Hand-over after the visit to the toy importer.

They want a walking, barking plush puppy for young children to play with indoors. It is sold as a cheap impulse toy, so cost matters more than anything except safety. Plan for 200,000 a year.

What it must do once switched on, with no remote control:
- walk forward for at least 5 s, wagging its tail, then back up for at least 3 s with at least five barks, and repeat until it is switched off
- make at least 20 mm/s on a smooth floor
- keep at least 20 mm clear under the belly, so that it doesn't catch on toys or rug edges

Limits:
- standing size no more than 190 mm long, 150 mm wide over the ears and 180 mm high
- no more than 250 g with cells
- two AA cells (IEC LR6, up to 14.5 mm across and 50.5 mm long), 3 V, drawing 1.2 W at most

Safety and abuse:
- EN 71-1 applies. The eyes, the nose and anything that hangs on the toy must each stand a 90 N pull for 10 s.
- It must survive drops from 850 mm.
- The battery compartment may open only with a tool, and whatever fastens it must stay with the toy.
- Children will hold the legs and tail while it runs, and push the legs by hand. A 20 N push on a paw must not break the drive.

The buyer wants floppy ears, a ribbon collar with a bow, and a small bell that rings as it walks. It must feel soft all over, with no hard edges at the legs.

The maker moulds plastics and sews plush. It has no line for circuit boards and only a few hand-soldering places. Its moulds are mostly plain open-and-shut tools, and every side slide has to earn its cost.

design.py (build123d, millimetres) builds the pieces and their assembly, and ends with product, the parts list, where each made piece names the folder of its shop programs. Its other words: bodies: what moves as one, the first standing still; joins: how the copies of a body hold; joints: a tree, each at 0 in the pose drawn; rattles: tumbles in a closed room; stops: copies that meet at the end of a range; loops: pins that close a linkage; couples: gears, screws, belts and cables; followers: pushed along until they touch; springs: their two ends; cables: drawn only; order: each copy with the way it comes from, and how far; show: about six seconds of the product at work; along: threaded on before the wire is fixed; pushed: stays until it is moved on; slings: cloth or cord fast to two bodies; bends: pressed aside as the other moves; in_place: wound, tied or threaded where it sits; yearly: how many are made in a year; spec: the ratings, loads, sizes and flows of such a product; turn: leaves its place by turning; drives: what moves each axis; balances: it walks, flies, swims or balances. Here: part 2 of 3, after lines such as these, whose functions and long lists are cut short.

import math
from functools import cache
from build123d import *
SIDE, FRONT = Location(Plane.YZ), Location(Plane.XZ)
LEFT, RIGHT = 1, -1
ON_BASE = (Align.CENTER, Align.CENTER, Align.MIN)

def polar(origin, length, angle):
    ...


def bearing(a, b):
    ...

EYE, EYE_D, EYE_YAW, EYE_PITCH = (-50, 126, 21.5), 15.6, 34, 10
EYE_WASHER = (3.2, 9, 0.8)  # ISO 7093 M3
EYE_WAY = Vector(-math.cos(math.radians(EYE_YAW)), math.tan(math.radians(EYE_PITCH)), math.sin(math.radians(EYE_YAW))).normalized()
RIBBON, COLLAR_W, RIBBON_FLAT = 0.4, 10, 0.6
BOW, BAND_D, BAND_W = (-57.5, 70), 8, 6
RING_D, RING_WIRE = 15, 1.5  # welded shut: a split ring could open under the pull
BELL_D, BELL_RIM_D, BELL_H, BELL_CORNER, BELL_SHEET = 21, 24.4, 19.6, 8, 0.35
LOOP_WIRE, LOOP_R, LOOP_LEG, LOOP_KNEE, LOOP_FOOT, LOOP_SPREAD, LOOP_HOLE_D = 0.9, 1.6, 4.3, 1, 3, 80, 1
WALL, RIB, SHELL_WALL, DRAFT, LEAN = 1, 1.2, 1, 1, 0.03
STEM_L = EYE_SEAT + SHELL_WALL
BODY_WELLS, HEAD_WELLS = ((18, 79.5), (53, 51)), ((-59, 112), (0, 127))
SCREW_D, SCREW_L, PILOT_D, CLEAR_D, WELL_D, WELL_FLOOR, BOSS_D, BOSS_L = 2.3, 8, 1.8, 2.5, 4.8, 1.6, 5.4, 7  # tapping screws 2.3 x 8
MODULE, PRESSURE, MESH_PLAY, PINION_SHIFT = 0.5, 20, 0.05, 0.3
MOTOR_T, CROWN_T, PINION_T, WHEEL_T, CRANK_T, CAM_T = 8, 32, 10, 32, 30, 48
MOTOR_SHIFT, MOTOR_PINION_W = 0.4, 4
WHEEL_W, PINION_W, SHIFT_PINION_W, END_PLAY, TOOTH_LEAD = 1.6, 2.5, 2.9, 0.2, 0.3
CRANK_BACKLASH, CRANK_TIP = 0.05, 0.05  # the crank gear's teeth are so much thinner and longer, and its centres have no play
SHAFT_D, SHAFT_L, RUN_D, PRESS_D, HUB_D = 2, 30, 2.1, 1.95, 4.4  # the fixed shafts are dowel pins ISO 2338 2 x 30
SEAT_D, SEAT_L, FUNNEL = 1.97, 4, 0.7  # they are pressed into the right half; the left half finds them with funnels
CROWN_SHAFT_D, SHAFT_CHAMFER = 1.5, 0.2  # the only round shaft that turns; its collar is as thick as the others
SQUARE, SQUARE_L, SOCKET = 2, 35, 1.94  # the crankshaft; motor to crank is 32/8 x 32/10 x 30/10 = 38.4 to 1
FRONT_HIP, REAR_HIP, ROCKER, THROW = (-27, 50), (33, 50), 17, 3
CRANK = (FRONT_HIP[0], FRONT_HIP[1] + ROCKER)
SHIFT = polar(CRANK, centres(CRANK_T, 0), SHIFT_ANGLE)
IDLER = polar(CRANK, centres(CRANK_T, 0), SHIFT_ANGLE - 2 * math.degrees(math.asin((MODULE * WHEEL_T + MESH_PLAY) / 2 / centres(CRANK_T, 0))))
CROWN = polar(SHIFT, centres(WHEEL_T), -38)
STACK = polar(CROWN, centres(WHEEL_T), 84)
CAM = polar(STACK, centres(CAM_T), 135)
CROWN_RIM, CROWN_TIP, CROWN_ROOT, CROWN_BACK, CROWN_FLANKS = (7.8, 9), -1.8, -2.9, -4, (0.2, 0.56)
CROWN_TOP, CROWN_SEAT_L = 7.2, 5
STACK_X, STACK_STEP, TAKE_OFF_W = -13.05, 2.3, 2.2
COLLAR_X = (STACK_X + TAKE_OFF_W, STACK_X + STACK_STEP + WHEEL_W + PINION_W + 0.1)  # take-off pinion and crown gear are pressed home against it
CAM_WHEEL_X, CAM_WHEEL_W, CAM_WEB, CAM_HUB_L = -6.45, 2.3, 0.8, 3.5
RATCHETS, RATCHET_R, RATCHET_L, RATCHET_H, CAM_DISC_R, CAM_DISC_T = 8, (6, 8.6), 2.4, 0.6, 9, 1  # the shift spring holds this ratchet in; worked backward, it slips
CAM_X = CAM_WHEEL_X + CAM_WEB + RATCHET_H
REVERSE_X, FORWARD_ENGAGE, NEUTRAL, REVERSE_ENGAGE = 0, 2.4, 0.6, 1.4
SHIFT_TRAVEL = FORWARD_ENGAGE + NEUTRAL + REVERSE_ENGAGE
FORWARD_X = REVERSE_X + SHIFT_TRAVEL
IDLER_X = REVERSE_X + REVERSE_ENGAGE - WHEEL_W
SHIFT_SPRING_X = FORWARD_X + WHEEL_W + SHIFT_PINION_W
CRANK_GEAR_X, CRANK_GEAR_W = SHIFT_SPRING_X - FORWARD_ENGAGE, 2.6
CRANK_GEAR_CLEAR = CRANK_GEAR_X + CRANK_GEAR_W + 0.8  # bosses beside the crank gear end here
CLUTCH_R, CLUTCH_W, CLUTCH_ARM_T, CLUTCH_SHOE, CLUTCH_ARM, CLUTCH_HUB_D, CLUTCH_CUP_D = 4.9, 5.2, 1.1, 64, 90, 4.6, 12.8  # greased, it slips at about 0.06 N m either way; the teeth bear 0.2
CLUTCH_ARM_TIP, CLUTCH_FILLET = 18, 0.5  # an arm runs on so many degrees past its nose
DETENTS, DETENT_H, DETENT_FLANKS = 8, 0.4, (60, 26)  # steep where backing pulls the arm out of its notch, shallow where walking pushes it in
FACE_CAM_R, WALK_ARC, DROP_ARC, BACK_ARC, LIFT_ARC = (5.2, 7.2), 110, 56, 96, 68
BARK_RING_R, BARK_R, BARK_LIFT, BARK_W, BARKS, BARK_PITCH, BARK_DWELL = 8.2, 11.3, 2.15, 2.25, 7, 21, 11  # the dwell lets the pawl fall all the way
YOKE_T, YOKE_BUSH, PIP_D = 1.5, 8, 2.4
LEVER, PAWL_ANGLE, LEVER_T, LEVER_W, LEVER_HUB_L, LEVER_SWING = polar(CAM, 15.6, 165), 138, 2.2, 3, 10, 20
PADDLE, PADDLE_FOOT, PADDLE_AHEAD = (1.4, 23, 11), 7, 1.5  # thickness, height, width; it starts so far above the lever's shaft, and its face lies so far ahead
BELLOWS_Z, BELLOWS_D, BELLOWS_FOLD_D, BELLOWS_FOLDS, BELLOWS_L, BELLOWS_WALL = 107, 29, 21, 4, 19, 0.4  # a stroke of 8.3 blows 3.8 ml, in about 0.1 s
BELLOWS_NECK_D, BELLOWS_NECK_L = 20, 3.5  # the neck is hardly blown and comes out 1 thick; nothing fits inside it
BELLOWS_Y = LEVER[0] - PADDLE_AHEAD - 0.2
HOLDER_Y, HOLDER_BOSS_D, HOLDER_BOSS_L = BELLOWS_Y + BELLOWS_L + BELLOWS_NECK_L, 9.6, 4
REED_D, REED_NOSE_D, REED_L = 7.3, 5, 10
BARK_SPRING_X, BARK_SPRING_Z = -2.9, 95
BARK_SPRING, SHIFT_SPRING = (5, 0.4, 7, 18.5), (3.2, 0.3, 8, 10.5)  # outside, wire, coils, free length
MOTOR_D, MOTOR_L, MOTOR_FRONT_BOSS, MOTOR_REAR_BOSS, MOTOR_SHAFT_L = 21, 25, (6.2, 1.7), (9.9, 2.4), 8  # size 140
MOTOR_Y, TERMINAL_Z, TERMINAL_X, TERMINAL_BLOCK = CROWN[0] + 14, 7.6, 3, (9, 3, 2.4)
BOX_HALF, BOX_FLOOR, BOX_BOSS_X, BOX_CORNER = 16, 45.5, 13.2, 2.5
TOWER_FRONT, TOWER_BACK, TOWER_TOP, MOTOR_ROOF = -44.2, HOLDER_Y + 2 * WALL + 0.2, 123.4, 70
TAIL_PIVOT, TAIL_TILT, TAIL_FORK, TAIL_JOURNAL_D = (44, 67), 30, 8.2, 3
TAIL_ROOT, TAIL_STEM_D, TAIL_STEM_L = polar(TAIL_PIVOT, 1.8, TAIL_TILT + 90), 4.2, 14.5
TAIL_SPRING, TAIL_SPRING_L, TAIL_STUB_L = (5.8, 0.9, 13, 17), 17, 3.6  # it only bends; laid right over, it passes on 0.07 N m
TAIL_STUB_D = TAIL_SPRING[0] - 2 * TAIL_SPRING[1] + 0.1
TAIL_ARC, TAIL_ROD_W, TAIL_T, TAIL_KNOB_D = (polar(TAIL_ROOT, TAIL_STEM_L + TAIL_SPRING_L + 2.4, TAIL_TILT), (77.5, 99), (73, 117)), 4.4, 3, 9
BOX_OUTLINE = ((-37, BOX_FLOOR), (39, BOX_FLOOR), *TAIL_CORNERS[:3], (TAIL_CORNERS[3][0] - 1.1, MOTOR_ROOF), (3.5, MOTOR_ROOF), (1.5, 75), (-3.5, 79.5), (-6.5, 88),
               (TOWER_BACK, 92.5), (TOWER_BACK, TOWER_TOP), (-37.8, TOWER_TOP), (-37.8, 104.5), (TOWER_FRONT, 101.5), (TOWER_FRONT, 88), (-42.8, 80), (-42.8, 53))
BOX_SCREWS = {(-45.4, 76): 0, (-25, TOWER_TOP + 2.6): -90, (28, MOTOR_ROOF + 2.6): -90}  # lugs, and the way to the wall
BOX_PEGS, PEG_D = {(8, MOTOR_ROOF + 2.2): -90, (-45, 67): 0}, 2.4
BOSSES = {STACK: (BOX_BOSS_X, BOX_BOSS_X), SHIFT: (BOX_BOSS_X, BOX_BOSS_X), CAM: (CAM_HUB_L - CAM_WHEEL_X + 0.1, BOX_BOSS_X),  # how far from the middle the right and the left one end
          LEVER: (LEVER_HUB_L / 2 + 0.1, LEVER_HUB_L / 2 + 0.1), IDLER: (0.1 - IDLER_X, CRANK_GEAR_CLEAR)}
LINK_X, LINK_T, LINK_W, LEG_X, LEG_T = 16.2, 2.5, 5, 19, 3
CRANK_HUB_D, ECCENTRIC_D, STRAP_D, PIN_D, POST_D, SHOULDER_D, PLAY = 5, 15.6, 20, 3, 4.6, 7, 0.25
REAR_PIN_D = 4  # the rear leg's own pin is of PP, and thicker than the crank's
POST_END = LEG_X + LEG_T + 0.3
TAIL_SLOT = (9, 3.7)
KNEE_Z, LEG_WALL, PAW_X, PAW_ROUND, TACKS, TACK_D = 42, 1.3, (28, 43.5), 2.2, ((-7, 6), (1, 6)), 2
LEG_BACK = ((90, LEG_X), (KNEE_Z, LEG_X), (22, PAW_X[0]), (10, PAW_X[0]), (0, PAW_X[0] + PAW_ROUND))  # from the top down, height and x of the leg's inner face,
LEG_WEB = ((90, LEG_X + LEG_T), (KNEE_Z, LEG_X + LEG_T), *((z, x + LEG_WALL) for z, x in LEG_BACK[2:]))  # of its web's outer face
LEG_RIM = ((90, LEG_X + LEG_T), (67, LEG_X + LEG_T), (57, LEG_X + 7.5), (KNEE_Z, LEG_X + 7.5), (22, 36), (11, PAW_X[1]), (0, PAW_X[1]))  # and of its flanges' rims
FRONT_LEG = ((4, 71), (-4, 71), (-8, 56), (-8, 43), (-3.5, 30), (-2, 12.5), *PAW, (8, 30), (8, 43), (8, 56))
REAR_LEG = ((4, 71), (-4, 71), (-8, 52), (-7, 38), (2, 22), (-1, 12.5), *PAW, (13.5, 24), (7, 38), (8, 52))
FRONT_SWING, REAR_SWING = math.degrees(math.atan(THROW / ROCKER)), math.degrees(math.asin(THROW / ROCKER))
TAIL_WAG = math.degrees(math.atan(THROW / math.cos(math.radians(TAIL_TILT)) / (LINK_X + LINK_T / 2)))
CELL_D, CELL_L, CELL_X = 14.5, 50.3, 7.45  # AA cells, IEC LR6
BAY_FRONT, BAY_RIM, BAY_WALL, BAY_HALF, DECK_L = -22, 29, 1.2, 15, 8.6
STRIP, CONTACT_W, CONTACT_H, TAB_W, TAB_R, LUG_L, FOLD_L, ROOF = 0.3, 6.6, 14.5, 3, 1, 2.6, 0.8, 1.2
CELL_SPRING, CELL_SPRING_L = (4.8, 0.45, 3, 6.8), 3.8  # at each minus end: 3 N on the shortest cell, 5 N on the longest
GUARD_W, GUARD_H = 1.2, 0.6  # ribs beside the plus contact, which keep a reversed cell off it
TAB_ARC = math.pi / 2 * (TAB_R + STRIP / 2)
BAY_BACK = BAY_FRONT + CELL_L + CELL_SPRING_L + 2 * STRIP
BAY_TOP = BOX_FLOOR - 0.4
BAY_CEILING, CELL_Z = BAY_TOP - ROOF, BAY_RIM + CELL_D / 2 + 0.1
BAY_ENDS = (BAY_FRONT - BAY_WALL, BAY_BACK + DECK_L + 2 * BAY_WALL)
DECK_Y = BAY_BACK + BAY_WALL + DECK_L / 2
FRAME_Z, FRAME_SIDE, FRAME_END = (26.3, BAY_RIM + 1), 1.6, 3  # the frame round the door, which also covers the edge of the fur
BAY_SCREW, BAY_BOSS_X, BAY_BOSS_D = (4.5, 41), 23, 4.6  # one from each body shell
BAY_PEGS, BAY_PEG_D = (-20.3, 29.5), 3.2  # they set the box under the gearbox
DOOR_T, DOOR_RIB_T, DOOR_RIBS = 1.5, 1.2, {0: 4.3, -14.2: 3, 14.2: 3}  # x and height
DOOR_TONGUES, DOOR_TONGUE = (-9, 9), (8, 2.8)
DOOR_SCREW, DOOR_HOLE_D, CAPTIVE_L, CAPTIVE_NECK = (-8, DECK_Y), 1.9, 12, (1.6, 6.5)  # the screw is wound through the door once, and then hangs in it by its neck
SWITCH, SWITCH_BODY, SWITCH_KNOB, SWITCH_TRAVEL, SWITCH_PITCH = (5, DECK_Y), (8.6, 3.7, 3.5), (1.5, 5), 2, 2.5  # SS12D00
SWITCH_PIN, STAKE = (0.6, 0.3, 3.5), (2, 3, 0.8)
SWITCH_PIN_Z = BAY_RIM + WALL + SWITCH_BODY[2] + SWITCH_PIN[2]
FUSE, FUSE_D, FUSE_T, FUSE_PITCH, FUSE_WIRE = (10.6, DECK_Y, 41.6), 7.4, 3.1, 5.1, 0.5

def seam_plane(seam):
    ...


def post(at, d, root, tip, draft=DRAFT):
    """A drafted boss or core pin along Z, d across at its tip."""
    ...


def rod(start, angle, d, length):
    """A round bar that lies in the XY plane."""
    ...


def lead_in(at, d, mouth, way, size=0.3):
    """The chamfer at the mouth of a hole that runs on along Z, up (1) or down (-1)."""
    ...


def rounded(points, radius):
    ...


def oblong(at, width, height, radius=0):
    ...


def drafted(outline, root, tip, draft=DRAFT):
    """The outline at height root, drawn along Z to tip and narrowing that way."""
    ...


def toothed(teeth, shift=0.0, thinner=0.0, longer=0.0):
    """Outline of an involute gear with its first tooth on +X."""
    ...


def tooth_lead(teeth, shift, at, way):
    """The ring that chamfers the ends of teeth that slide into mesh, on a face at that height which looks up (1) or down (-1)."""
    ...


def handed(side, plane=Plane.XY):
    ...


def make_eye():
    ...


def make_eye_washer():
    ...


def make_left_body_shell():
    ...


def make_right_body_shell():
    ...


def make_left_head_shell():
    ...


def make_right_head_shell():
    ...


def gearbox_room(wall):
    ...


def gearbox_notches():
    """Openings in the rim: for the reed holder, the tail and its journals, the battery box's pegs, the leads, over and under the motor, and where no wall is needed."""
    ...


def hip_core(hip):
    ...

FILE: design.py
def gearbox(side):
    inner, motor_z = BOX_HALF - WALL, CROWN[1]
    with BuildPart() as half:
        add(drafted(rounded(BOX_OUTLINE, BOX_CORNER), 0, BOX_HALF))
        for places, d, height in ((BOX_SCREWS, BOSS_D, WELL_FLOOR if side == LEFT else BOSS_L), (BOX_PEGS, PEG_D + 2 * WALL, 2.6)):
            for at, way in places.items():
                add(Location(at, way) * drafted(oblong((1.5, 0), d + 3, d, d / 2 - 0.1), 0, height))
        add(gearbox_room(WALL), mode=Mode.SUBTRACT)
        for y, foot in ((MOTOR_Y - 0.05 - RIB / 2, BOX_FLOOR), (MOTOR_Y + MOTOR_L + 0.05 + RIB / 2, REAR_HIP[1] + 2.5)):  # motor cradle
            add(drafted(oblong((y, (foot + MOTOR_ROOF) / 2), RIB, MOTOR_ROOF - foot - 1.4), inner + 0.2, 0, 0.5))
        add(rod((MOTOR_Y - 2, motor_z), 0, MOTOR_FRONT_BOSS[0] + 0.05, 3), mode=Mode.SUBTRACT)
        add(rod((MOTOR_Y + MOTOR_L - 1, motor_z), 0, MOTOR_REAR_BOSS[0] + 0.05, 3), mode=Mode.SUBTRACT)
        add(drafted(oblong((MOTOR_Y + MOTOR_L + 1, motor_z + TERMINAL_Z), 4, TERMINAL_BLOCK[1] + 0.3), 0, TERMINAL_BLOCK[0] / 2 + 0.1), mode=Mode.SUBTRACT)
        seat = TOWER_FRONT + WALL + 1.5  # the bark spring lies in a trough of the right half, which the left half's rib closes
        add(drafted(oblong((seat, BARK_SPRING_Z), 4, RIB), inner + 0.2, max(side * BARK_SPRING_X + BARK_SPRING[0] / 2 + 0.1, 0), 0.5))
        if side == RIGHT:
            add([drafted(oblong((seat, BARK_SPRING_Z + way * (BARK_SPRING[0] + RIB + 0.3) / 2), 4, RIB + 0.2), inner + 0.2, 0, 0.5) for way in (1, -1)])
        for at, ends in BOSSES.items():
            mouth, floor = ends[side == LEFT], SHAFT_L / 2 + 0.1 * (side == LEFT)
            add(post(at, HUB_D + 0.2, inner + 0.2, mouth, 0.5))
            if side == LEFT:
                hole = SHAFT_D + (0.05 if at == SHIFT else 0.2)  # only the most loaded shaft fits closely
                add([post(at, hole, mouth, floor, 0), lead_in(at, hole, mouth, 1, FUNNEL)], mode=Mode.SUBTRACT)
            else:
                add([post(at, SEAT_D, mouth, floor, 0), lead_in(at, SEAT_D, mouth, 1)], mode=Mode.SUBTRACT)
                if floor - mouth > SEAT_L + 1:
                    add(post(at, SHAFT_D + 0.03, mouth, floor - SEAT_L, 0.5), mode=Mode.SUBTRACT)
        mouth, floor = (CROWN_TOP + END_PLAY, SHAFT_L / 2 + 0.1) if side == LEFT else (BOX_BOSS_X, BOX_HALF)  # through the right wall, an anvil backs the shaft
        nose = 0.9 * (side == RIGHT)  # the take-off pinion runs on a narrow land, inside its gate
        add(post(CROWN, HUB_D + 0.2, inner + 0.2, mouth + nose, 0.5))
        if nose:
            add(post(CROWN, HUB_D + 0.2 - 2 * nose, mouth + nose, mouth, 45))
        add([post(CROWN, CROWN_SHAFT_D + 0.1, mouth, floor, 0), lead_in(CROWN, CROWN_SHAFT_D + 0.1, mouth, 1, 1 if side == LEFT else 0.3)], mode=Mode.SUBTRACT)
        if side == LEFT:  # cup of the shift spring
            cup = SHIFT_SPRING[0] + 0.4
            add(post(SHIFT, cup + 2, inner + 0.2, CRANK_GEAR_CLEAR, 0.5)
                .cut(post(SHIFT, cup, 0, BOX_BOSS_X, 0.5), lead_in(SHIFT, cup, CRANK_GEAR_CLEAR, 1, 0.6), post(SHIFT, HUB_D, BOX_BOSS_X, BOX_HALF, 0)))
        add(post(CRANK, CRANK_HUB_D + 2 * WALL, inner + 0.2, BOX_BOSS_X))
        add([post(CRANK, CRANK_HUB_D + 0.1, BOX_BOSS_X, BOX_HALF, 0), lead_in(CRANK, CRANK_HUB_D + 0.1, BOX_HALF, -1)], mode=Mode.SUBTRACT)
        for hip in (FRONT_HIP, REAR_HIP):  # leg posts
            add([post(hip, SHOULDER_D, BOX_HALF - 0.2, LEG_X - 0.2), post(hip, POST_D, LEG_X - 0.2, POST_END, 0.5)])
            add([hip_core(hip), post(hip, PILOT_D, POST_END, BOX_HALF, 0.5)], mode=Mode.SUBTRACT)
        for at in BOX_SCREWS:
            add(post(at, CLEAR_D if side == LEFT else PILOT_D, BOSS_L, 0, 0.5), mode=Mode.SUBTRACT)
        for at in BOX_PEGS:
            if side == LEFT:
                add([post(at, PEG_D + 0.1, 0, 2.6, 0)], mode=Mode.SUBTRACT)
            else:
                add([post(at, PEG_D, 0, -1.9, 0), post(at, PEG_D - 0.6, -1.9, -2.2, 45)])
        add(gearbox_notches(), mode=Mode.SUBTRACT)
        with BuildSketch(Plane.XY.offset(inner)):  # windows that cool the motor and let the bark out; the tail's arm passes the left wall
            add(oblong((MOTOR_Y + MOTOR_L / 2 - 0.5, motor_z), 19, 17, 3))
            add([oblong((-24, BELLOWS_Z - 2), 21, 30, 4), oblong((CROWN[0], BOX_FLOOR + 6), 22, 6, 2.5)])
            if side == LEFT:
                with Locations(TAIL_PIVOT):
                    SlotOverall(11, 6.6, rotation=TAIL_TILT)
        extrude(amount=WALL, mode=Mode.SUBTRACT)
        handed(side)
    return half.part


def make_left_gearbox_half():
    return gearbox(LEFT)


def make_right_gearbox_half():
    return gearbox(RIGHT)


def bore(d, bottom, top):
    add([post((0, 0), d, bottom, top, 0), lead_in((0, 0), d, bottom, 1, 0.25)], mode=Mode.SUBTRACT)


def make_motor_pinion():
    with BuildPart() as pinion:
        extrude(toothed(MOTOR_T, MOTOR_SHIFT), MOTOR_PINION_W)
        bore(PRESS_D, 0, MOTOR_PINION_W)
    return pinion.part


def make_take_off_pinion():
    with BuildPart() as pinion:
        extrude(toothed(PINION_T, PINION_SHIFT), TAKE_OFF_W)
        bore(CROWN_SHAFT_D - 0.05, 0, TAKE_OFF_W)
    return pinion.part


def make_crown_gear():
    web, top, hub = (x - CROWN_BACK for x in (CROWN_ROOT, CROWN_TOP, COLLAR_X[1]))
    with BuildPart() as gear:
        Cylinder(CROWN_RIM[1] + 0.05, web, align=ON_BASE)
        with BuildSketch(Plane.YZ.offset(CROWN_RIM[0])) as flanks:
            with Locations((0, web)):
                Polygon((-CROWN_FLANKS[1], 0), (CROWN_FLANKS[1], 0), (CROWN_FLANKS[0], CROWN_TIP - CROWN_ROOT), (-CROWN_FLANKS[0], CROWN_TIP - CROWN_ROOT), align=None)
        tooth = extrude(amount=CROWN_RIM[1] - CROWN_RIM[0], mode=Mode.PRIVATE)
        with PolarLocations(0, CROWN_T):
            add(tooth)
        foot = REVERSE_X - 0.5 - CROWN_BACK  # the pinion's teeth reach as far as the shifting gear slides
        add(post((0, 0), MODULE * (PINION_T + 3), web, foot))
        extrude(Pos(0, 0, foot) * toothed(PINION_T, PINION_SHIFT), top - foot)
        add(post((0, 0), HUB_D - 0.4, 0, hub))
        add(post((0, 0), CROWN_SHAFT_D - 0.05, hub, top, 0), mode=Mode.SUBTRACT)
        add([lead_in((0, 0), CROWN_SHAFT_D - 0.05, hub, 1, 0.12), post((0, 0), CROWN_SHAFT_D + 0.1, top, hub + CROWN_SEAT_L, 0.5)], mode=Mode.SUBTRACT)
    return gear.part


def compound(pinion_w):
    extrude(toothed(WHEEL_T), WHEEL_W)
    extrude(Pos(0, 0, WHEEL_W) * toothed(PINION_T, PINION_SHIFT), pinion_w)
    add(tooth_lead(PINION_T, PINION_SHIFT, WHEEL_W + pinion_w, 1), mode=Mode.SUBTRACT)
    bore(RUN_D, 0, WHEEL_W + pinion_w)


def make_compound_gear():
    """Three of these slow the mode cam."""
    with BuildPart() as gear:
        compound(PINION_W)
    return gear.part


def make_shifting_gear():
    with BuildPart() as gear:
        compound(SHIFT_PINION_W)
    return gear.part


def idler_relief():
    """The tapered mouth of the long bore."""
    return post((0, 0), RUN_D, 0, 2.4, 8)


def make_reverse_idler():
    top = CRANK_GEAR_CLEAR - END_PLAY - IDLER_X
    with BuildPart() as gear:
        add(post((0, 0), HUB_D - 0.8, top - 0.7, top, 10))
        compound(top - 0.7 - WHEEL_W)
        add([tooth_lead(WHEEL_T, 0, WHEEL_W, 1), post((0, 0), RUN_D, 0, top, 0), idler_relief()], mode=Mode.SUBTRACT)
    return gear.part


def square_socket(mouth, floor):
    way = math.copysign(1, floor - mouth)
    add([drafted(oblong((0, 0), SOCKET + 0.6, SOCKET + 0.6), mouth, mouth + way * 0.3, 45),
         Solid.extrude(Pos(0, 0, mouth) * oblong((0, 0), SOCKET, SOCKET).face(), (0, 0, floor - mouth))], mode=Mode.SUBTRACT)


def detent(tip, base):
    """A nose or notch of the clutch on +X, from its tip back to that radius."""
    steep, shallow = (0.1 + (tip - base) / math.tan(math.radians(flank)) for flank in DETENT_FLANKS)
    return rounded([(base, -steep), (tip, -0.1), (tip, 0.1), (base, shallow)], 0)


def make_crank_gear():
    """A cup that runs on the clutch hub and is driven through its notches."""
    top = BOX_BOSS_X - END_PLAY - CRANK_GEAR_X
    with BuildPart() as gear:
        extrude(toothed(CRANK_T, 0, CRANK_BACKLASH, CRANK_TIP), CRANK_GEAR_W)
        add(tooth_lead(CRANK_T, CRANK_TIP / MODULE, 0, -1), mode=Mode.SUBTRACT)
        add(post((0, 0), CLUTCH_CUP_D, CRANK_GEAR_W, top))
        with BuildSketch():
            Circle(CLUTCH_R)
            with PolarLocations(0, DETENTS):
                add(detent(CLUTCH_R + DETENT_H, CLUTCH_R - 0.3))
        extrude(amount=CLUTCH_W + 0.1, mode=Mode.SUBTRACT)
        add([post((0, 0), CLUTCH_HUB_D + 0.2, CLUTCH_W, top, 0), lead_in((0, 0), 2 * CLUTCH_R, 0, 1)], mode=Mode.SUBTRACT)
    return gear.part


def make_clutch_hub():
    """Two shoes carry the crank gear; two springy arms drive it, and give way when a child forces a leg."""
    outside, top = CLUTCH_R - 0.1, BOX_BOSS_X - CRANK_GEAR_X
    root = 4 - CLUTCH_ARM

    def sector(inner, outer, start, arc):
        return Face.revolve(Edge.make_line(polar((0, 0), inner, start), polar((0, 0), outer, start)), arc, Axis.Z)

    with BuildPart() as hub:
        with BuildSketch() as outline:
            Circle(CLUTCH_HUB_D / 2)
            with PolarLocations(0, 2):
                add([sector(SQUARE, CLUTCH_R - 0.03, root - CLUTCH_SHOE, CLUTCH_SHOE), sector(outside - CLUTCH_ARM_T, outside, root, CLUTCH_ARM_TIP - root)])
                add(detent(CLUTCH_R + DETENT_H - 0.01, outside - 0.3) & sector(SQUARE, CLUTCH_CUP_D / 2, root, CLUTCH_ARM_TIP - root))
            fillet([outline.vertices().sort_by_distance(polar((0, 0), way * (outside - CLUTCH_ARM_T), root))[0] for way in (1, -1)], CLUTCH_FILLET)
        extrude(amount=CLUTCH_W)
        add(post((0, 0), CLUTCH_HUB_D, CLUTCH_W, top, 0))
        chamfer(hub.edges().sort_by(Axis.Z)[-1], 0.2)
        square_socket(top, 0)
    return hub.part


def ratchet(way):
    """Wedges that stand up (1) from the cam wheel or hang (-1) from the cam. Their square faces meet on the same radii."""
    with BuildSketch(Plane.YZ.offset(RATCHET_R[0]), mode=Mode.PRIVATE) as wedge:
        Polygon((0, 0), (way * RATCHET_L, 0), (way * 0.5, way * RATCHET_H), (0, way * RATCHET_H), align=None)
    return [Rot(0, 0, k * 360 / RATCHETS) * Solid.extrude(wedge.sketch.face(), (RATCHET_R[1] - RATCHET_R[0], 0, 0)) for k in range(RATCHETS)]


def make_cam_wheel():
    with BuildPart() as wheel:
        extrude(toothed(CAM_T), CAM_WHEEL_W)
        add(post((0, 0), 2 * CAM_DISC_R + 0.4, CAM_WHEEL_W, CAM_WEB), mode=Mode.SUBTRACT)
        add([Pos(0, 0, CAM_WEB) * wedge for wedge in ratchet(1)])
        add(post((0, 0), HUB_D, 0, -CAM_HUB_L))
        bore(RUN_D, -CAM_HUB_L, CAM_WEB)
    return wheel.part


def make_mode_cam():
    """Turns once a cycle, clockwise. Its ridge holds the shifting gear in the forward mesh; its teeth work the bark lever while the ridge is down."""
    inner, outer = FACE_CAM_R
    drop, face, valley = bearing(CAM, SHIFT) + WALK_ARC, CAM_DISC_T, BARK_R - BARK_LIFT
    ridge = lambda angle, lift: Rot(0, 0, angle) * Face(Wire.make_polygon([(inner, 0, face / 2), (outer, 0, face / 2), (outer, 0, face + lift), (inner, 0, face + lift)]))
    first = PAWL_ANGLE + WALK_ARC + 0.3 * DROP_ARC
    with BuildPart() as cam:
        Cylinder(CAM_DISC_R, face, align=ON_BASE)
        add(ratchet(-1))
        revolve(ridge(drop + DROP_ARC + BACK_ARC + LIFT_ARC, SHIFT_TRAVEL), Axis.Z, 360 - DROP_ARC - BACK_ARC - LIFT_ARC)
        for start, arc, lift in ((drop, DROP_ARC, lambda t: 1 - t), (drop + DROP_ARC + BACK_ARC, LIFT_ARC, lambda t: t)):
            loft([ridge(start + arc * k / 4, SHIFT_TRAVEL * lift(k / 4)) for k in range(5)])
        with BuildSketch(Plane.XY.offset(face)):
            with BuildLine():
                teeth = [polar((0, 0), r, first + k * BARK_PITCH + turn) for k in range(BARKS) for r, turn in ((BARK_R, -2), (BARK_R, 0), (valley, 0), (valley, BARK_DWELL))]
                Polyline(*teeth, polar((0, 0), BARK_R, first + BARKS * BARK_PITCH - 2))
                CenterArc((0, 0), BARK_R, first + BARKS * BARK_PITCH - 2, 360 - BARKS * BARK_PITCH)
            make_face()
            Circle(BARK_RING_R, mode=Mode.SUBTRACT)
        extrude(amount=BARK_W)
        add([post((0, 0), HUB_D, face, face + BARK_W), post((0, 0), HUB_D, 0, -RATCHET_H)])
        bore(RUN_D, -RATCHET_H, face + BARK_W)
    return cam.part


def make_shift_yoke():
    span, pip = math.dist(CAM, SHIFT), REVERSE_X - YOKE_T - CAM_X - CAM_DISC_T
    with BuildPart() as yoke:
        with BuildSketch():
            with Locations((span / 2, 0)):
                SlotCenterToCenter(span, HUB_D + 0.4)
        extrude(amount=YOKE_T)
        add(post((0, 0), HUB_D, YOKE_T, YOKE_BUSH))
        with BuildSketch(Plane.XZ, mode=Mode.PRIVATE) as finger:  # rides on the cam's ridge
            Rectangle(PIP_D / 2, pip, align=(Align.MIN, Align.MAX))
            fillet(finger.vertices().sort_by_distance((PIP_D, -pip, 0))[0], PIP_D / 2 - 0.2)
        add(Pos(sum(FACE_CAM_R) / 2, 0) * Solid.revolve(finger.sketch.face(), 360, Axis.Z))
        bore(RUN_D, 0, YOKE_BUSH)
        add(post((span, 0), RUN_D + 0.15, 0, YOKE_T, 0), mode=Mode.SUBTRACT)
    return yoke.part


def make_bark_lever():
    tip, seat = tuple(a - b for a, b in zip(polar(CAM, BARK_R, PAWL_ANGLE), LEVER)), BARK_SPRING_Z - LEVER[1]
    pawl = [polar(tip, 0.12, PAWL_ANGLE - 80), polar(tip, 4.4, PAWL_ANGLE + 12), polar(tip, 4.4, PAWL_ANGLE + 54), polar(tip, 0.2, PAWL_ANGLE + 80)]
    half, face, back = LEVER_W / 2, -PADDLE_AHEAD, -PADDLE_AHEAD - PADDLE[0]
    with BuildPart() as lever:
        with BuildSketch():
            Circle(HUB_D / 2 + 0.3)
            Polygon((-half, 0), (half, 0), (half, PADDLE_FOOT - 1), (face, PADDLE_FOOT + 2), (back, PADDLE_FOOT + 2), (back, PADDLE_FOOT - 2), align=None)
            Polygon((0, -1.5), *pawl[:2], (0, pawl[1][1] + 2), align=None)
            Polygon(*pawl, align=None)
        extrude(amount=LEVER_T / 2, both=True)
        with BuildSketch():
            Polygon(*pawl, align=None)
        extrude(amount=CAM_X + CAM_DISC_T + 0.3)
        add(drafted(oblong((back - 0.7, seat), 3.4, 2, 0.6), -LEVER_T / 2, 2 * BARK_SPRING_X + LEVER_T / 2, 0.5))  # spigot of the spring
        for way in (1, -1):
            add(post((0, 0), HUB_D, -LEVER_T / 2, way * LEVER_HUB_L / 2))
            add(drafted(oblong(((face + back) / 2, PADDLE_FOOT + PADDLE[1] / 2), *PADDLE[:2], 0.5), -LEVER_T / 2, way * PADDLE[2] / 2, 0.5))
        bore(RUN_D, -LEVER_HUB_L / 2, LEVER_HUB_L / 2)
    return lever.part


def bellows_form(inset):
    """Along Z from the closed end that the lever strikes; the neck runs on past its end."""
    pitch, neck, end = BELLOWS_L / BELLOWS_FOLDS, BELLOWS_NECK_D / 2, BELLOWS_L + BELLOWS_NECK_L + 3
    folds = [(r, (k + t) * pitch) for k in range(BELLOWS_FOLDS) for r, t in ((BELLOWS_D / 2 + 0.5, 0.5), (BELLOWS_FOLD_D / 2 - 0.5, 1))]
    with BuildPart(mode=Mode.PRIVATE) as form:
        with BuildSketch(Plane.XZ) as profile:
            Polygon((-2, 0), (BELLOWS_FOLD_D / 2, 0), *folds[:-1], (neck, BELLOWS_L), (neck, end), (-2, end), align=None)
            fillet([v for v in profile.vertices() if v.X > 0 and v.Y < end - 1], 0.6)
            if inset:
                offset(amount=-inset)
            split(bisect_by=Plane.YZ)
        revolve(axis=Axis.Z)
    return form.part


def make_bellows():
    with BuildPart() as bellows:
        add(bellows_form(0))
        add(bellows_form(BELLOWS_WALL), mode=Mode.SUBTRACT)
        split(bisect_by=Plane.XY.offset(BELLOWS_L + BELLOWS_NECK_L), keep=Keep.BOTTOM)
    return bellows.part


def make_reed_holder():
    """Caps the outside of the bellows' neck, which the mould sizes, and seats the reed."""
    cup = BELLOWS_NECK_D + 0.06
    with BuildPart() as holder:
        add([post((0, 0), cup + 2 * WALL, WALL, 0.8 - BELLOWS_NECK_L), post((0, 0), HOLDER_BOSS_D, WALL, WALL + HOLDER_BOSS_L)])
        add([post((0, 0), cup, 0, -BELLOWS_NECK_L, 0), lead_in((0, 0), cup, 0.8 - BELLOWS_NECK_L, 1, 0.4), post((0, 0), REED_NOSE_D + 0.3, 0, WALL, 0),
             post((0, 0), REED_D + 0.05, WALL, WALL + HOLDER_BOSS_L, 0), lead_in((0, 0), REED_D + 0.05, WALL + HOLDER_BOSS_L, -1)], mode=Mode.SUBTRACT)
    return holder.part


def make_reed():
    with BuildPart() as reed:
        add([post((0, 0), REED_D, 0, HOLDER_BOSS_L, 0), post((0, 0), REED_NOSE_D, 0, HOLDER_BOSS_L - REED_L, 0)])
        add(post((0, 0), 3, -REED_L, REED_L, 0), mode=Mode.SUBTRACT)
    return reed.part


def coil(spring, length):
    with BuildPart() as tube:
        Cylinder(spring[0] / 2, length, align=ON_BASE)
        Cylinder(spring[0] / 2 - spring[1], length, align=ON_BASE, mode=Mode.SUBTRACT)
    return tube.part


BARK_SEAT_Y = TOWER_FRONT + WALL + 0.08
SHIFT_SPRING_L, BARK_SPRING_L = BOX_BOSS_X - SHIFT_SPRING_X, LEVER[0] - PADDLE_AHEAD - PADDLE[0] - BARK_SEAT_Y


def make_shift_spring():
    return coil(SHIFT_SPRING, SHIFT_SPRING_L)


def make_bark_spring():
    return coil(BARK_SPRING, BARK_SPRING_L)


def make_shaft():
    with BuildPart() as shaft:
        Cylinder(SHAFT_D / 2, SHAFT_L, align=ON_BASE)
        chamfer(shaft.edges().filter_by(GeomType.CIRCLE), 0.2)
    return shaft.part


def make_knurled_shaft():
    with BuildPart() as shaft:
        Cylinder(CROWN_SHAFT_D / 2, SHAFT_L)  # drawn smooth, without its two knurls
        chamfer(shaft.edges().filter_by(GeomType.CIRCLE), SHAFT_CHAMFER)
        add(post((0, 0), SHAFT_D, *COLLAR_X, 0))
    return shaft.part


def make_crankshaft():
    with BuildPart() as shaft:
        Box(SQUARE, SQUARE, SQUARE_L)
    return shaft.part


def make_motor():
    """Along Z from the front face; +Y is the side of the terminals."""
    with BuildPart() as can:
        add(post((0, 0), MOTOR_D, 0, -MOTOR_L, 0))
        fillet(can.edges().filter_by(GeomType.CIRCLE).sort_by(Axis.Z)[-1], 1.2)
        add([post((0, 0), MOTOR_FRONT_BOSS[0], 0, MOTOR_FRONT_BOSS[1], 0), post((0, 0), MOTOR_REAR_BOSS[0], -MOTOR_L, -MOTOR_L - MOTOR_REAR_BOSS[1], 0)])
        with Locations((0, TERMINAL_Z, -MOTOR_L - TERMINAL_BLOCK[2] / 2)):
            Box(*TERMINAL_BLOCK)
            with Locations((TERMINAL_X, 0, -2.5), (-TERMINAL_X, 0, -2.5)):
                Box(1.6, 0.3, 3.4)
        add([post((0, 0), 17, -2, -MOTOR_L + 3, 0), post((0, 0), SHAFT_D + 0.04, MOTOR_FRONT_BOSS[1], -MOTOR_L - 1, 0)], mode=Mode.SUBTRACT)
    return can.part


def make_motor_rotor():
    with BuildPart() as rotor:
        add([post((0, 0), SHAFT_D, MOTOR_SHAFT_L, -MOTOR_L - 0.8, 0), post((0, 0), 16, -2.2, -MOTOR_L + 3.2, 0)])
    return rotor.part


def make_capacitor():
    """Hangs from the motor's terminals, along -Y."""
    with BuildPart() as capacitor:
        with Locations((0, -6.5)):
            Cylinder(2.5, 2)
        fillet(capacitor.edges().filter_by(GeomType.CIRCLE), 0.8)
        for side in (LEFT, RIGHT):
            add([rod((side * TERMINAL_X, 0), -90, 0.5, 6.7), rod((side * TERMINAL_X, -6.4), 90 + 90 * side, 0.45, 1.5)])
    return capacitor.part


# ================================================================ legs and tail
def make_crank():
    """The pin carries the front leg; the eccentric, opposite, drives the link to the rear leg."""
    with BuildPart() as crank:
        with Locations((THROW, 0)):
            Cylinder(ECCENTRIC_D / 2, LEG_X - LINK_X - 0.1, align=ON_BASE)
        add(post((0, 0), CRANK_HUB_D, 0, BOX_BOSS_X - LINK_X, 0))
        add(post((-THROW, 0), PIN_D, 0, LEG_X + LEG_T + 0.6 - LINK_X, 0.5))
        chamfer([crank.edges().sort_by(Axis.Z)[k] for k in (0, -1)], 0.3)
        square_socket(BOX_BOSS_X - LINK_X, SQUARE_L / 2 - LINK_X)
    return crank.part


def make_link():
    length, fork = REAR_HIP[0] - FRONT_HIP[0], TAIL_PIVOT[0] - FRONT_HIP[0]
    with BuildPart() as link:
        with BuildSketch() as outline:
            Circle(STRAP_D / 2)
            Rectangle(fork, LINK_W, align=(Align.MIN, Align.CENTER))
            with Locations((length, 0)):
                Circle(REAR_PIN_D / 2 + 2.2)
            with Locations((fork, 0)):
                SlotOverall(TAIL_SLOT[0] + 4, TAIL_SLOT[1] + 4, rotation=90)
            fillet([v for v in outline.vertices() if abs(abs(v.Y) - LINK_W / 2) < 0.01 and 0 < v.X < STRAP_D], 3)
            Circle((ECCENTRIC_D + PLAY) / 2, mode=Mode.SUBTRACT)
            with Locations((length, 0)):
                Circle((REAR_PIN_D + PLAY) / 2, mode=Mode.SUBTRACT)
            with Locations((fork, 0)):  # the left link wags the tail
                SlotOverall(*TAIL_SLOT, rotation=90, mode=Mode.SUBTRACT)
        extrude(amount=LINK_T)
    return link.part


def leg_layer(inner, outer):
    """What lies between two lines of the leg's front view."""
    return Solid.extrude(Face(Wire.make_polygon([(-30, *point) for point in (*inner, *outer[::-1])])), (60, 0, 0))


def leg_prism(outline, inset):
    with BuildSketch(mode=Mode.PRIVATE) as shape:
        add(rounded(outline, 2.6))
        if inset:
            offset(amount=-inset)
    return drafted(shape.sketch, PAW_X[1] + 1, LEG_X - 1, 0.6)


def leg_blank(outline):
    return leg_prism(outline, 0) & leg_layer(LEG_BACK, LEG_RIM)


def leg_hollow(outline, inset=LEG_WALL):
    return leg_prism(outline, inset) & leg_layer(LEG_WEB, [(z, PAW_X[1] + 2) for z in (LEG_WEB[0][0], LEG_WEB[-1][0])])


def leg_channel(outline):
    """A channel, open to the outside, that deepens into a cupped paw. The sleeve is tacked through the paw's two holes."""
    add(leg_blank(outline))
    add([leg_hollow(outline), *(post(at, TACK_D, PAW_X[0], PAW_X[0] + PAW_ROUND + LEG_WALL, 0) for at in TACKS)], mode=Mode.SUBTRACT)


def front_leg(side):
    with BuildPart() as leg:
        leg_channel(FRONT_LEG)
        with BuildSketch(Plane.XY.offset(LEG_X)):
            with Locations((0, CRANK[1])):
                Circle((PIN_D + PLAY) / 2)
            with Locations((0, FRONT_HIP[1])):  # slides on its post, so that the paw lifts
                SlotCenterToCenter(2 * THROW + 0.4, POST_D + PLAY, rotation=90)
        extrude(amount=LEG_T, mode=Mode.SUBTRACT)
        handed(side)
    return leg.part


def rear_leg(side):
    with BuildPart() as leg:
        leg_channel(REAR_LEG)
        add([post((0, REAR_HIP[1]), POST_D + PLAY, LEG_X, LEG_X + LEG_T, 0), lead_in((0, REAR_HIP[1]), POST_D + PLAY, LEG_X, 1)], mode=Mode.SUBTRACT)
        add([post((0, CRANK[1]), REAR_PIN_D, LEG_X, LINK_X + 0.3, 0), post((0, CRANK[1]), REAR_PIN_D - 0.6, LINK_X + 0.3, LINK_X, 45)])
        handed(side)
    return leg.part


def make_left_front_leg():
    return front_leg(LEFT)


def make_right_front_leg():
    return front_leg(RIGHT)


def make_left_rear_leg():
    return rear_leg(LEFT)


def make_right_rear_leg():
    return rear_leg(RIGHT)


def tail_stub(at, angle):
    """A collar, and ahead of it the stub that the tail's spring is twisted onto."""
    tip = Plane(polar(at, TAIL_STUB_L - 0.4, angle), x_dir=(0, 0, -1), z_dir=polar((0, 0), 1, angle))
    add([rod(at, angle + 180, TAIL_SPRING[0], 1.2), rod(at, angle, TAIL_STUB_D, TAIL_STUB_L - 0.4), Solid.make_cone(TAIL_STUB_D / 2, TAIL_STUB_D / 2 - 0.4, 0.4, tip)])


def make_tail_hub():
    with BuildPart() as hub:
        for d, reach in ((HUB_D + 0.1, TAIL_FORK - WALL - 0.45), (TAIL_JOURNAL_D, TAIL_FORK + 0.8)):
            add(rod(polar(TAIL_PIVOT, reach, TAIL_TILT - 90), TAIL_TILT + 90, d, 2 * reach))
        add(rod(TAIL_ROOT, TAIL_TILT, TAIL_STEM_D, TAIL_STEM_L))
        tail_stub(polar(TAIL_ROOT, TAIL_STEM_L, TAIL_TILT), TAIL_TILT)
        add(post(TAIL_PIVOT, PIN_D, 0, LINK_X + LINK_T + 1.5))  # arm that the link rocks
    return hub.part


def make_tail_spring():
    return coil(TAIL_SPRING, TAIL_SPRING_L)


def make_tail_core():
    with BuildPart() as core:
        with BuildSketch():
            with BuildLine(mode=Mode.PRIVATE) as curve:
                ThreePointArc(*TAIL_ARC)
            SlotArc(curve.edge(), TAIL_ROD_W)
            with Locations(TAIL_ARC[2]):
                Circle(TAIL_KNOB_D / 2)
        extrude(amount=TAIL_T / 2, both=True)
        tail_stub(polar(TAIL_ROOT, TAIL_STEM_L + TAIL_SPRING_L, TAIL_TILT), TAIL_TILT + 180)
    return core.part


# ================================================================ battery box
def tongue_slots():
    width, low = DOOR_TONGUE[0] + 0.4, BAY_RIM - DOOR_T - 0.1
    return [Solid.make_box(width, FRAME_END + 0.5, DOOR_T + 0.1, Plane((x - width / 2, BAY_ENDS[0] - FRAME_END - 0.4, low))) for x in DOOR_TONGUES]


def bay_outline(side=0.0, end=0.0, corner=2):
    return oblong((0, sum(BAY_ENDS) / 2), 2 * (BAY_HALF + BAY_WALL + side), BAY_ENDS[1] - BAY_ENDS[0] + 2 * end, corner)


def bay_room(grow):
    spread = (BAY_CEILING - BAY_RIM) * math.tan(math.radians(0.5)) + grow
    return drafted(oblong((0, (BAY_FRONT + BAY_BACK) / 2), 2 * (BAY_HALF + spread), BAY_BACK - BAY_FRONT + 2 * spread, 0.6), BAY_RIM, BAY_CEILING, 0.5)


def captive_hole():
    """The door screw's thread stands free in the wide part until it is driven."""
    step, top = BAY_RIM + CAPTIVE_L - CAPTIVE_NECK[1], BAY_RIM + CAPTIVE_L
    return post(DOOR_SCREW, CLEAR_D + 0.2, BAY_RIM, step, 0.5) + post(DOOR_SCREW, PILOT_D, step, top, 0.5)


def deck_well(grow):
    return drafted(oblong((0, DECK_Y), 2 * (BAY_HALF + grow), DECK_L + 2 * grow, 1), BAY_TOP, BAY_RIM + WALL - grow, 0.5)

def battery_box(staked):
    deck, spread, bay = BAY_RIM + WALL, (BAY_TOP - FRAME_Z[1]) * math.tan(math.radians(0.5)), (0, (BAY_FRONT + BAY_BACK) / 2)
    with BuildPart() as box:
        add(drafted(bay_outline(spread, spread), FRAME_Z[1], BAY_TOP, 0.5))
        add(drafted(bay_outline(FRAME_SIDE, FRAME_END, 3.5), *FRAME_Z[::-1]))
        add([drafted(bay_outline(0.05, 0.05), FRAME_Z[0], BAY_RIM), *tongue_slots()], mode=Mode.SUBTRACT)
        for side in (LEFT, RIGHT):  # bosses for the screws of the body shells
            add(SIDE * post(BAY_SCREW, BAY_BOSS_D, side * (BAY_HALF + 0.5), side * BAY_BOSS_X))
            add(SIDE * post(BAY_SCREW, PILOT_D, side * BAY_BOSS_X, side * (BAY_BOSS_X + WELL_FLOOR - SCREW_L - 0.6), 0.5), mode=Mode.SUBTRACT)
        for y in BAY_PEGS:
            tip = BOX_FLOOR + WALL + 0.4
            add([post((0, y), BAY_PEG_D + 1.6, BAY_TOP, BOX_FLOOR), post((0, y), BAY_PEG_D, BOX_FLOOR, tip - 0.4, 0), post((0, y), BAY_PEG_D - 0.8, tip - 0.4, tip, 45)])
        add(bay_room(0), mode=Mode.SUBTRACT)
        add(drafted(oblong(bay, 1.1, CELL_L - 8), BAY_CEILING + 0.1, BAY_CEILING - 3.6))  # rib between the cells
        for side in (LEFT, RIGHT):
            guard = (CELL_X + side * (CONTACT_W + GUARD_W + 0.2) / 2, BAY_BACK)
            add(drafted(oblong(guard, GUARD_W, 2 * (STRIP + GUARD_H + 0.06)), BAY_CEILING + 0.1, CELL_Z - 3, 0.5))
        add(deck_well(0), mode=Mode.SUBTRACT)
        add(post(DOOR_SCREW, BOSS_D - 0.6, deck - 0.1, BAY_RIM + CAPTIVE_L))
        add(captive_hole(), mode=Mode.SUBTRACT)
        top = deck + SWITCH_BODY[2]
        add(drafted(oblong(SWITCH, SWITCH_BODY[0] + 2.6, SWITCH_BODY[1] + 2.4, 0.6), deck - 0.1, top))  # nest of the switch
        add(drafted(oblong(SWITCH, SWITCH_BODY[0] + 0.25, SWITCH_BODY[1] + 0.25), top, deck, 0.5), mode=Mode.SUBTRACT)
        length, width, height = STAKE if staked else (1, STAKE[1], math.prod(STAKE) / STAKE[1])
        with Locations(*[(SWITCH[0] + side * (SWITCH_BODY[0] / 2 + 1.2 - length / 2), SWITCH[1], top) for side in (LEFT, RIGHT)]):
            Box(length, width, height, align=ON_BASE)  # lugs, heat-staked over the switch's back
        with Locations((*SWITCH, deck)):
            Box(SWITCH_KNOB[0] + SWITCH_TRAVEL + 0.8, SWITCH_KNOB[0] + 0.6, 2 * WALL, mode=Mode.SUBTRACT)
        for y, out in ((BAY_FRONT, -1), (BAY_BACK, 1)):  # slots for the contacts' tabs
            with BuildSketch(Plane.YZ.offset(CELL_X), Plane.YZ.offset(-CELL_X)):
                Polygon((y - out, BAY_CEILING), (y, BAY_CEILING), (y + out * 0.8, BAY_TOP), (y - out, BAY_TOP), align=None)
            extrude(amount=TAB_W / 2 + 0.1, both=True, mode=Mode.SUBTRACT)
    return box.part


def make_battery_box():
    return battery_box(staked=True)


def make_battery_door():
    """Lies sunk in its frame. Two tongues hold its front and a captive screw its back; three ribs beside the cells stiffen it."""
    front, back, face = BAY_ENDS[0] + 0.2, BAY_BACK + BAY_WALL, BAY_RIM - DOOR_T
    half, end = BAY_HALF + BAY_WALL - 0.2, BAY_ENDS[1] - 0.3
    with BuildPart() as door:
        with BuildSketch(Plane.XY.offset(face)):
            add(rounded([(-half, front), (half, front), (half, back), (0, back), (0, end), (-half, end)], 2))
            with Locations(DOOR_SCREW):
                Circle(DOOR_HOLE_D / 2, mode=Mode.SUBTRACT)
        extrude(amount=DOOR_T)
        with BuildSketch(*[Plane.YZ.offset(x) for x in DOOR_TONGUES]):
            Polygon((front, face), (front, BAY_RIM), (front - DOOR_TONGUE[1], BAY_RIM - 0.45), (front - DOOR_TONGUE[1], face), align=None)
        extrude(amount=DOOR_TONGUE[0] / 2, both=True)
        for x, height in DOOR_RIBS.items():
            add(drafted(oblong((x, (BAY_FRONT + BAY_BACK) / 2), DOOR_RIB_T, BAY_BACK - BAY_FRONT - 2.4), BAY_RIM, BAY_RIM + height))
    return door.part


def contact_outline(places, tab):
    w, a, b = CONTACT_W / 2, min(places), max(places)
    tabs = [p for x in sorted(places, reverse=True) for p in ((x + TAB_W / 2, CONTACT_H), (x + TAB_W / 2, CONTACT_H + tab), (x - TAB_W / 2, CONTACT_H + tab), (x - TAB_W / 2, CONTACT_H))]
    notch = [(a + w, 0), (a + w, 3), (b - w, 3), (b - w, 0)] if b > a else []
    return [(a - w, 0), *notch, (b + w, 0), (b + w, CONTACT_H), *tabs, (a - w, CONTACT_H)]


def bent_strip(start, radius, angle, length):
    """Side view of a strip that bends up (or, with a negative radius, down) and then runs on straight."""
    way = math.copysign(1, radius)
    with BuildSketch(Plane.YZ, mode=Mode.PRIVATE) as strip:
        with BuildLine():
            arcs = [CenterArc((start, radius + STRIP * (way > 0)), r, -90 * way, angle * way) for r in (abs(radius), abs(radius) + STRIP)]
            Polyline(arcs[0] @ 1, *[arc @ 1 + (arc % 1) * length for arc in arcs], arcs[1] @ 1)
            Line(arcs[0] @ 0, arcs[1] @ 0)
        make_face()
    return strip.sketch


def contact(places, end, folded=True):
    """A plate for one cell or for both; its tabs go up through the roof and are folded over the end wall."""
    with BuildPart() as plate:
        with BuildSketch():
            Polygon(*contact_outline(places, ROOF - TAB_R + (0 if folded else TAB_ARC + end)), align=None)
        extrude(amount=STRIP)
        if folded:
            for x in places:
                extrude(Pos(x, 0) * bent_strip(CONTACT_H + ROOF - TAB_R, -TAB_R, 90, end), TAB_W / 2, both=True)
    return plate.part


def make_end_contact():
    return contact([0], LUG_L)


def make_bridge_contact():
    return contact([-CELL_X, CELL_X], FOLD_L)


def make_cell_spring():
    return coil(CELL_SPRING, CELL_SPRING_L)


def make_fuse():
    """Stands over the switch. One lead is bent down to the switch's middle pin, the other up onto the plus contact's lug."""
    pin = Vector(SWITCH[0] + (SWITCH_PIN[0] + FUSE_WIRE) / 2, SWITCH[1], SWITCH_PIN_Z - 3) - FUSE
    lug, half = Vector(CELL_X, BAY_BACK + TAB_R, BAY_TOP + STRIP + FUSE_WIRE / 2) - FUSE, FUSE_PITCH / 2
    with BuildPart() as fuse:
        Cylinder(FUSE_D / 2, FUSE_T, rotation=(90, 0, 0))
        fillet(fuse.edges().filter_by(GeomType.CIRCLE), 1)
        for points in (((0, 0, -half), (pin.X, 0, -half), pin), ((0, 0, half), (lug.X, 0, half), (lug.X, 0, lug.Z), lug)):
            with BuildLine() as path:
                FilletPolyline(*points, radius=0.6)
            with BuildSketch(Plane.YZ):
                with Locations((0, points[0][2])):
                    Circle(FUSE_WIRE / 2)
            sweep(path=path.wire())
    return fuse.part


def make_cell():
    with BuildPart() as cell:
        Cylinder(14.3 / 2, CELL_L - 1.2, align=ON_BASE)
        chamfer(cell.edges().filter_by(GeomType.CIRCLE), 0.4)
        Cylinder(2.55, CELL_L, align=ON_BASE)
    return cell.part


def make_switch():
    with BuildPart() as body:
        Box(*SWITCH_BODY, align=ON_BASE)
        with Locations((0, 0, SWITCH_BODY[2])):
            with GridLocations(SWITCH_PITCH, 0, 3, 1):
                Box(*SWITCH_PIN, align=ON_BASE)
        with Locations((0, 0, 0.4)):
            Box(4 + SWITCH_TRAVEL, 2.7, 1.7, align=ON_BASE, mode=Mode.SUBTRACT)
        Box(SWITCH_KNOB[0] + SWITCH_TRAVEL + 0.2, SWITCH_KNOB[0] + 0.1, 1, mode=Mode.SUBTRACT)
    return body.part


def make_switch_slider():
    with BuildPart() as slider:
        with Locations((0, 0, 0.45)):
            Box(4, 2.6, 1.6, align=ON_BASE)
            Box(SWITCH_KNOB[0], SWITCH_KNOB[0], SWITCH_KNOB[1] + 0.45, align=(Align.CENTER, Align.CENTER, Align.MAX))
    return slider.part


def tapping_screw(shank):
    with BuildPart() as screw:
        with BuildSketch(Plane.XZ):
            Polygon(*shank, (2.2, 0), (2.2, 1.1), (1.45, 1.9), (0, 1.9), align=None)
        revolve(axis=Axis.Z)
        with Locations((0, 0, 1.9)):
            with PolarLocations(0, 2, angular_range=180):
                Box(2.4, 0.5, 2, mode=Mode.SUBTRACT)
    return screw.part


def make_screw():
    return tapping_screw([(0, -SCREW_L), (0.25, -SCREW_L), (SCREW_D / 2, 1.84 - SCREW_L), (SCREW_D / 2, 0)])


def make_captive_screw():
    neck, length = CAPTIVE_NECK[0] / 2, CAPTIVE_NECK[1]
    return tapping_screw([(0, -CAPTIVE_L), (neck, -CAPTIVE_L), (SCREW_D / 2, 0.5 - CAPTIVE_L), (SCREW_D / 2, -length), (neck, -length), (neck, 0)])


# ================================================================ where the pieces stand
def spot(at, x=0):
    """A point of the side view, so far to the left."""
    return [x, *at]


def placed(at, x=0, turn=0):
    return SIDE * Location((*at, x), (0, 0, turn))


def meshed(at, turn, teeth, other, other_teeth):
    """How far the other gear is turned when its teeth lie in the gaps of this one."""
    line, pitch = bearing(at, other), 360 / other_teeth
    angle = line + 180 - (0.5 - (line - turn) * teeth / 360) * pitch
    return (angle + pitch / 2) % pitch - pitch / 2


def swung(at, way, angle):
    return Location(at) * Location((0, 0, 0), way, angle) * Location(at).inverse()


def crank_pin(side):
    return (CRANK[0] - side * THROW, CRANK[1])


def rocker_pin(side):
    return polar(REAR_HIP, ROCKER, 90 - side * REAR_SWING)


def front_pose(side):
    return Location(spot(crank_pin(side)), (side * FRONT_SWING, 0, 0)) * Location((0, 0, -CRANK[1]))


def rear_pose(side):
    return Location(spot(REAR_HIP), (-side * REAR_SWING, 0, 0)) * Location((0, 0, -REAR_HIP[1]))


def link_pose(side):
    return placed(crank_pin(-side), side * (LINK_X + LINK_T / 2) - LINK_T / 2, bearing(crank_pin(-side), rocker_pin(side)))


def eye_pose(side, depth=0):
    at = Vector(*EYE) - EYE_WAY * depth
    return SIDE * Location(Plane((at.X, at.Y, side * at.Z), z_dir=(EYE_WAY.X, EYE_WAY.Y, side * EYE_WAY.Z)))


def cell_pose(side):
    """On the contact at a cell's minus end, looking toward its plus end."""
    return Location((side * CELL_X, BAY_FRONT + STRIP if side == LEFT else BAY_BACK - STRIP, CELL_Z), (-side * 90, 0, 0))


def screw_pose(at, x, side=LEFT):
    return Location(spot(at, side * x), (0, side * 90, 0))


SHIFT_TURN, IDLER_TURN = (meshed(CRANK, 0, CRANK_T, at, PINION_T) for at in (SHIFT, IDLER))
CROWN_TURN = meshed(SHIFT, SHIFT_TURN, WHEEL_T, CROWN, PINION_T)
STACK_TURNS = [meshed(CROWN, CROWN_TURN, PINION_T, STACK, WHEEL_T)]
STACK_TURNS.append(meshed(STACK, STACK_TURNS[0], PINION_T, CROWN, WHEEL_T))
STACK_TURNS.append(meshed(CROWN, STACK_TURNS[1], PINION_T, STACK, WHEEL_T))
CAM_TURN = meshed(STACK, STACK_TURNS[2], PINION_T, CAM, CAM_T)
MOTOR_TURN = 180 / MOTOR_T - CROWN_TURN * CROWN_T / MOTOR_T
TAIL_AXIS = spot(polar((0, 0), 1, TAIL_TILT + 90))
RING_AT = (BOW[0] - 2.4, BOW[1] - BAND_D / 2 + RIBBON + RING_WIRE + 1 - RING_D / 2)
LOOP_AT = (RING_AT[0], RING_AT[1] - RING_D / 2 + RING_WIRE - 1.1)
BELL_AT = (RING_AT[0], LOOP_AT[1] - LOOP_LEG + 0.05 - BELL_H / 2)

if __name__ == "__main__":
    screw, shaft, gear, crank, link = make_screw(), make_shaft(), make_compound_gear(), make_crank(), make_link()
    eye, eye_washer, cell, cell_spring, end_contact = make_eye(), make_eye_washer(), make_cell(), make_cell_spring(), make_end_contact()
    tail_pose = swung(spot(TAIL_PIVOT), TAIL_AXIS, TAIL_WAG) * SIDE
    motor_pose = Location((0, MOTOR_Y, CROWN[1]), (90, 0, 0))
    contact_z = BAY_CEILING - CONTACT_H
    assembly = Compound(children=[
        SIDE * make_right_gearbox_half(),  # Right gearbox half-1
        SIDE * make_left_gearbox_half(),  # Left gearbox half-1
        *[placed(at, -SHAFT_L / 2) * shaft for at in BOSSES],  # Shaft
        placed(CROWN) * make_knurled_shaft(),  # Knurled shaft-1
        motor_pose * make_motor(),  # Motor-1
        motor_pose * make_motor_rotor(),  # Motor rotor-1
        motor_pose * Location((0, 0, MOTOR_SHAFT_L - MOTOR_PINION_W - 0.5), (0, 0, MOTOR_TURN)) * make_motor_pinion(),  # Motor pinion-1
        motor_pose * Location((0, TERMINAL_Z - 0.15, -MOTOR_L - 4.6)) * make_capacitor(),  # Capacitor-1
        placed(CROWN, CROWN_BACK, CROWN_TURN) * make_crown_gear(),  # Crown gear-1
        placed(CROWN, STACK_X, CROWN_TURN) * make_take_off_pinion(),  # Take-off pinion-1
        *[placed(at, STACK_X + k * STACK_STEP, STACK_TURNS[k]) * gear for k, at in enumerate((STACK, CROWN, STACK))],  # Compound gear
        placed(SHIFT, FORWARD_X, SHIFT_TURN) * make_shifting_gear(),  # Shifting gear-1
        placed(IDLER, IDLER_X, IDLER_TURN) * make_reverse_idler(),  # Reverse idler-1
        placed(CRANK, CRANK_GEAR_X) * make_crank_gear(),  # Crank gear-1
        placed(CRANK, CRANK_GEAR_X) * make_clutch_hub(),  # Clutch hub-1
        placed(CRANK) * make_crankshaft(),  # Crankshaft-1
        placed(CAM, CAM_WHEEL_X, CAM_TURN) * make_cam_wheel(),  # Cam wheel-1
        placed(CAM, CAM_X, CAM_TURN) * make_mode_cam(),  # Mode cam-1
        placed(CAM, FORWARD_X - YOKE_T, bearing(CAM, SHIFT)) * make_shift_yoke(),  # Shift yoke-1
        placed(SHIFT, SHIFT_SPRING_X) * make_shift_spring(),  # Shift spring-1
        placed(LEVER) * make_bark_lever(),  # Bark lever-1
        Location((BARK_SPRING_X, BARK_SEAT_Y, BARK_SPRING_Z), (-90, 0, 0)) * make_bark_spring(),  # Bark spring-1
        Location((0, BELLOWS_Y, BELLOWS_Z), (-90, 0, 0)) * make_bellows(),  # Bellows-1
        Location((0, HOLDER_Y, BELLOWS_Z), (-90, 0, 0)) * make_reed_holder(),  # Reed holder-1
        Location((0, HOLDER_Y + WALL, BELLOWS_Z), (-90, 0, 0)) * make_reed(),  # Reed-1
        placed(CRANK, LINK_X) * crank,  # Crank-1
        placed(CRANK, -LINK_X) * Location((0, 0, 0), (0, 180, 0)) * crank,  # Crank-2
        *[link_pose(side) * link for side in (LEFT, RIGHT)],  # Link
        front_pose(LEFT) * SIDE * make_left_front_leg(),  # Left front leg-1
        front_pose(RIGHT) * SIDE * make_right_front_leg(),  # Right front leg-1
        rear_pose(LEFT) * SIDE * make_left_rear_leg(),  # Left rear leg-1
        rear_pose(RIGHT) * SIDE * make_right_rear_leg(),  # Right rear leg-1
        tail_pose * make_tail_hub(),  # Tail hub-1
        tail_pose * Location(seam_plane((polar(TAIL_ROOT, TAIL_STEM_L, TAIL_TILT), TAIL_TILT))) * make_tail_spring(),  # Tail spring-1
        tail_pose * make_tail_core(),  # Tail core-1
        Location() * make_battery_box(),  # Battery box-1
        Location() * make_battery_door(),  # Battery door-1
        *[Location((side * CELL_X, BAY_BACK, contact_z), (90, 0, 0)) * end_contact for side in (LEFT, RIGHT)],  # End contact
        Location((0, BAY_FRONT, contact_z), (90, 180, 0)) * make_bridge_contact(),  # Bridge contact-1
        *[cell_pose(side) * cell_spring for side in (LEFT, RIGHT)],  # Cell spring
        *[cell_pose(side) * Location((0, 0, CELL_SPRING_L)) * cell for side in (LEFT, RIGHT)],  # Cell
        Location(FUSE) * make_fuse(),  # Fuse-1
        Location((*SWITCH, BAY_RIM + WALL)) * make_switch(),  # Switch-1
        Location((SWITCH[0] + SWITCH_TRAVEL / 2, SWITCH[1], BAY_RIM + WALL)) * make_switch_slider(),  # Switch slider-1
        SIDE * make_left_body_shell(),  # Left body shell-1
        SIDE * make_right_body_shell(),  # Right body shell-1
        SIDE * make_left_head_shell(),  # Left head shell-1
        SIDE * make_right_head_shell(),  # Right head shell-1
        *[screw_pose(at, WELL_FLOOR) * screw for at in (*BOX_SCREWS, *BODY_WELLS, *HEAD_WELLS)],  # Screw
        *[screw_pose(hip, POST_END + WELL_FLOOR, side) * screw for side in (LEFT, RIGHT) for hip in (FRONT_HIP, REAR_HIP)],  # Screw
        *[screw_pose(BAY_SCREW, BAY_BOSS_X + WELL_FLOOR, side) * screw for side in (LEFT, RIGHT)],  # Screw
        *[eye_pose(side, STEM_L + EYE_WASHER[2]) * Location((0, 0, 0), (180, 0, 0)) * screw for side in (LEFT, RIGHT)],  # Screw
        Location((*DOOR_SCREW, BAY_RIM - DOOR_T), (180, 0, 0)) * make_captive_screw(),  # Captive screw-1
        *[eye_pose(side) * eye for side in (LEFT, RIGHT)],  # Eye
        *[eye_pose(side, STEM_L + EYE_WASHER[2]) * eye_washer for side in (LEFT, RIGHT)],  # Eye washer
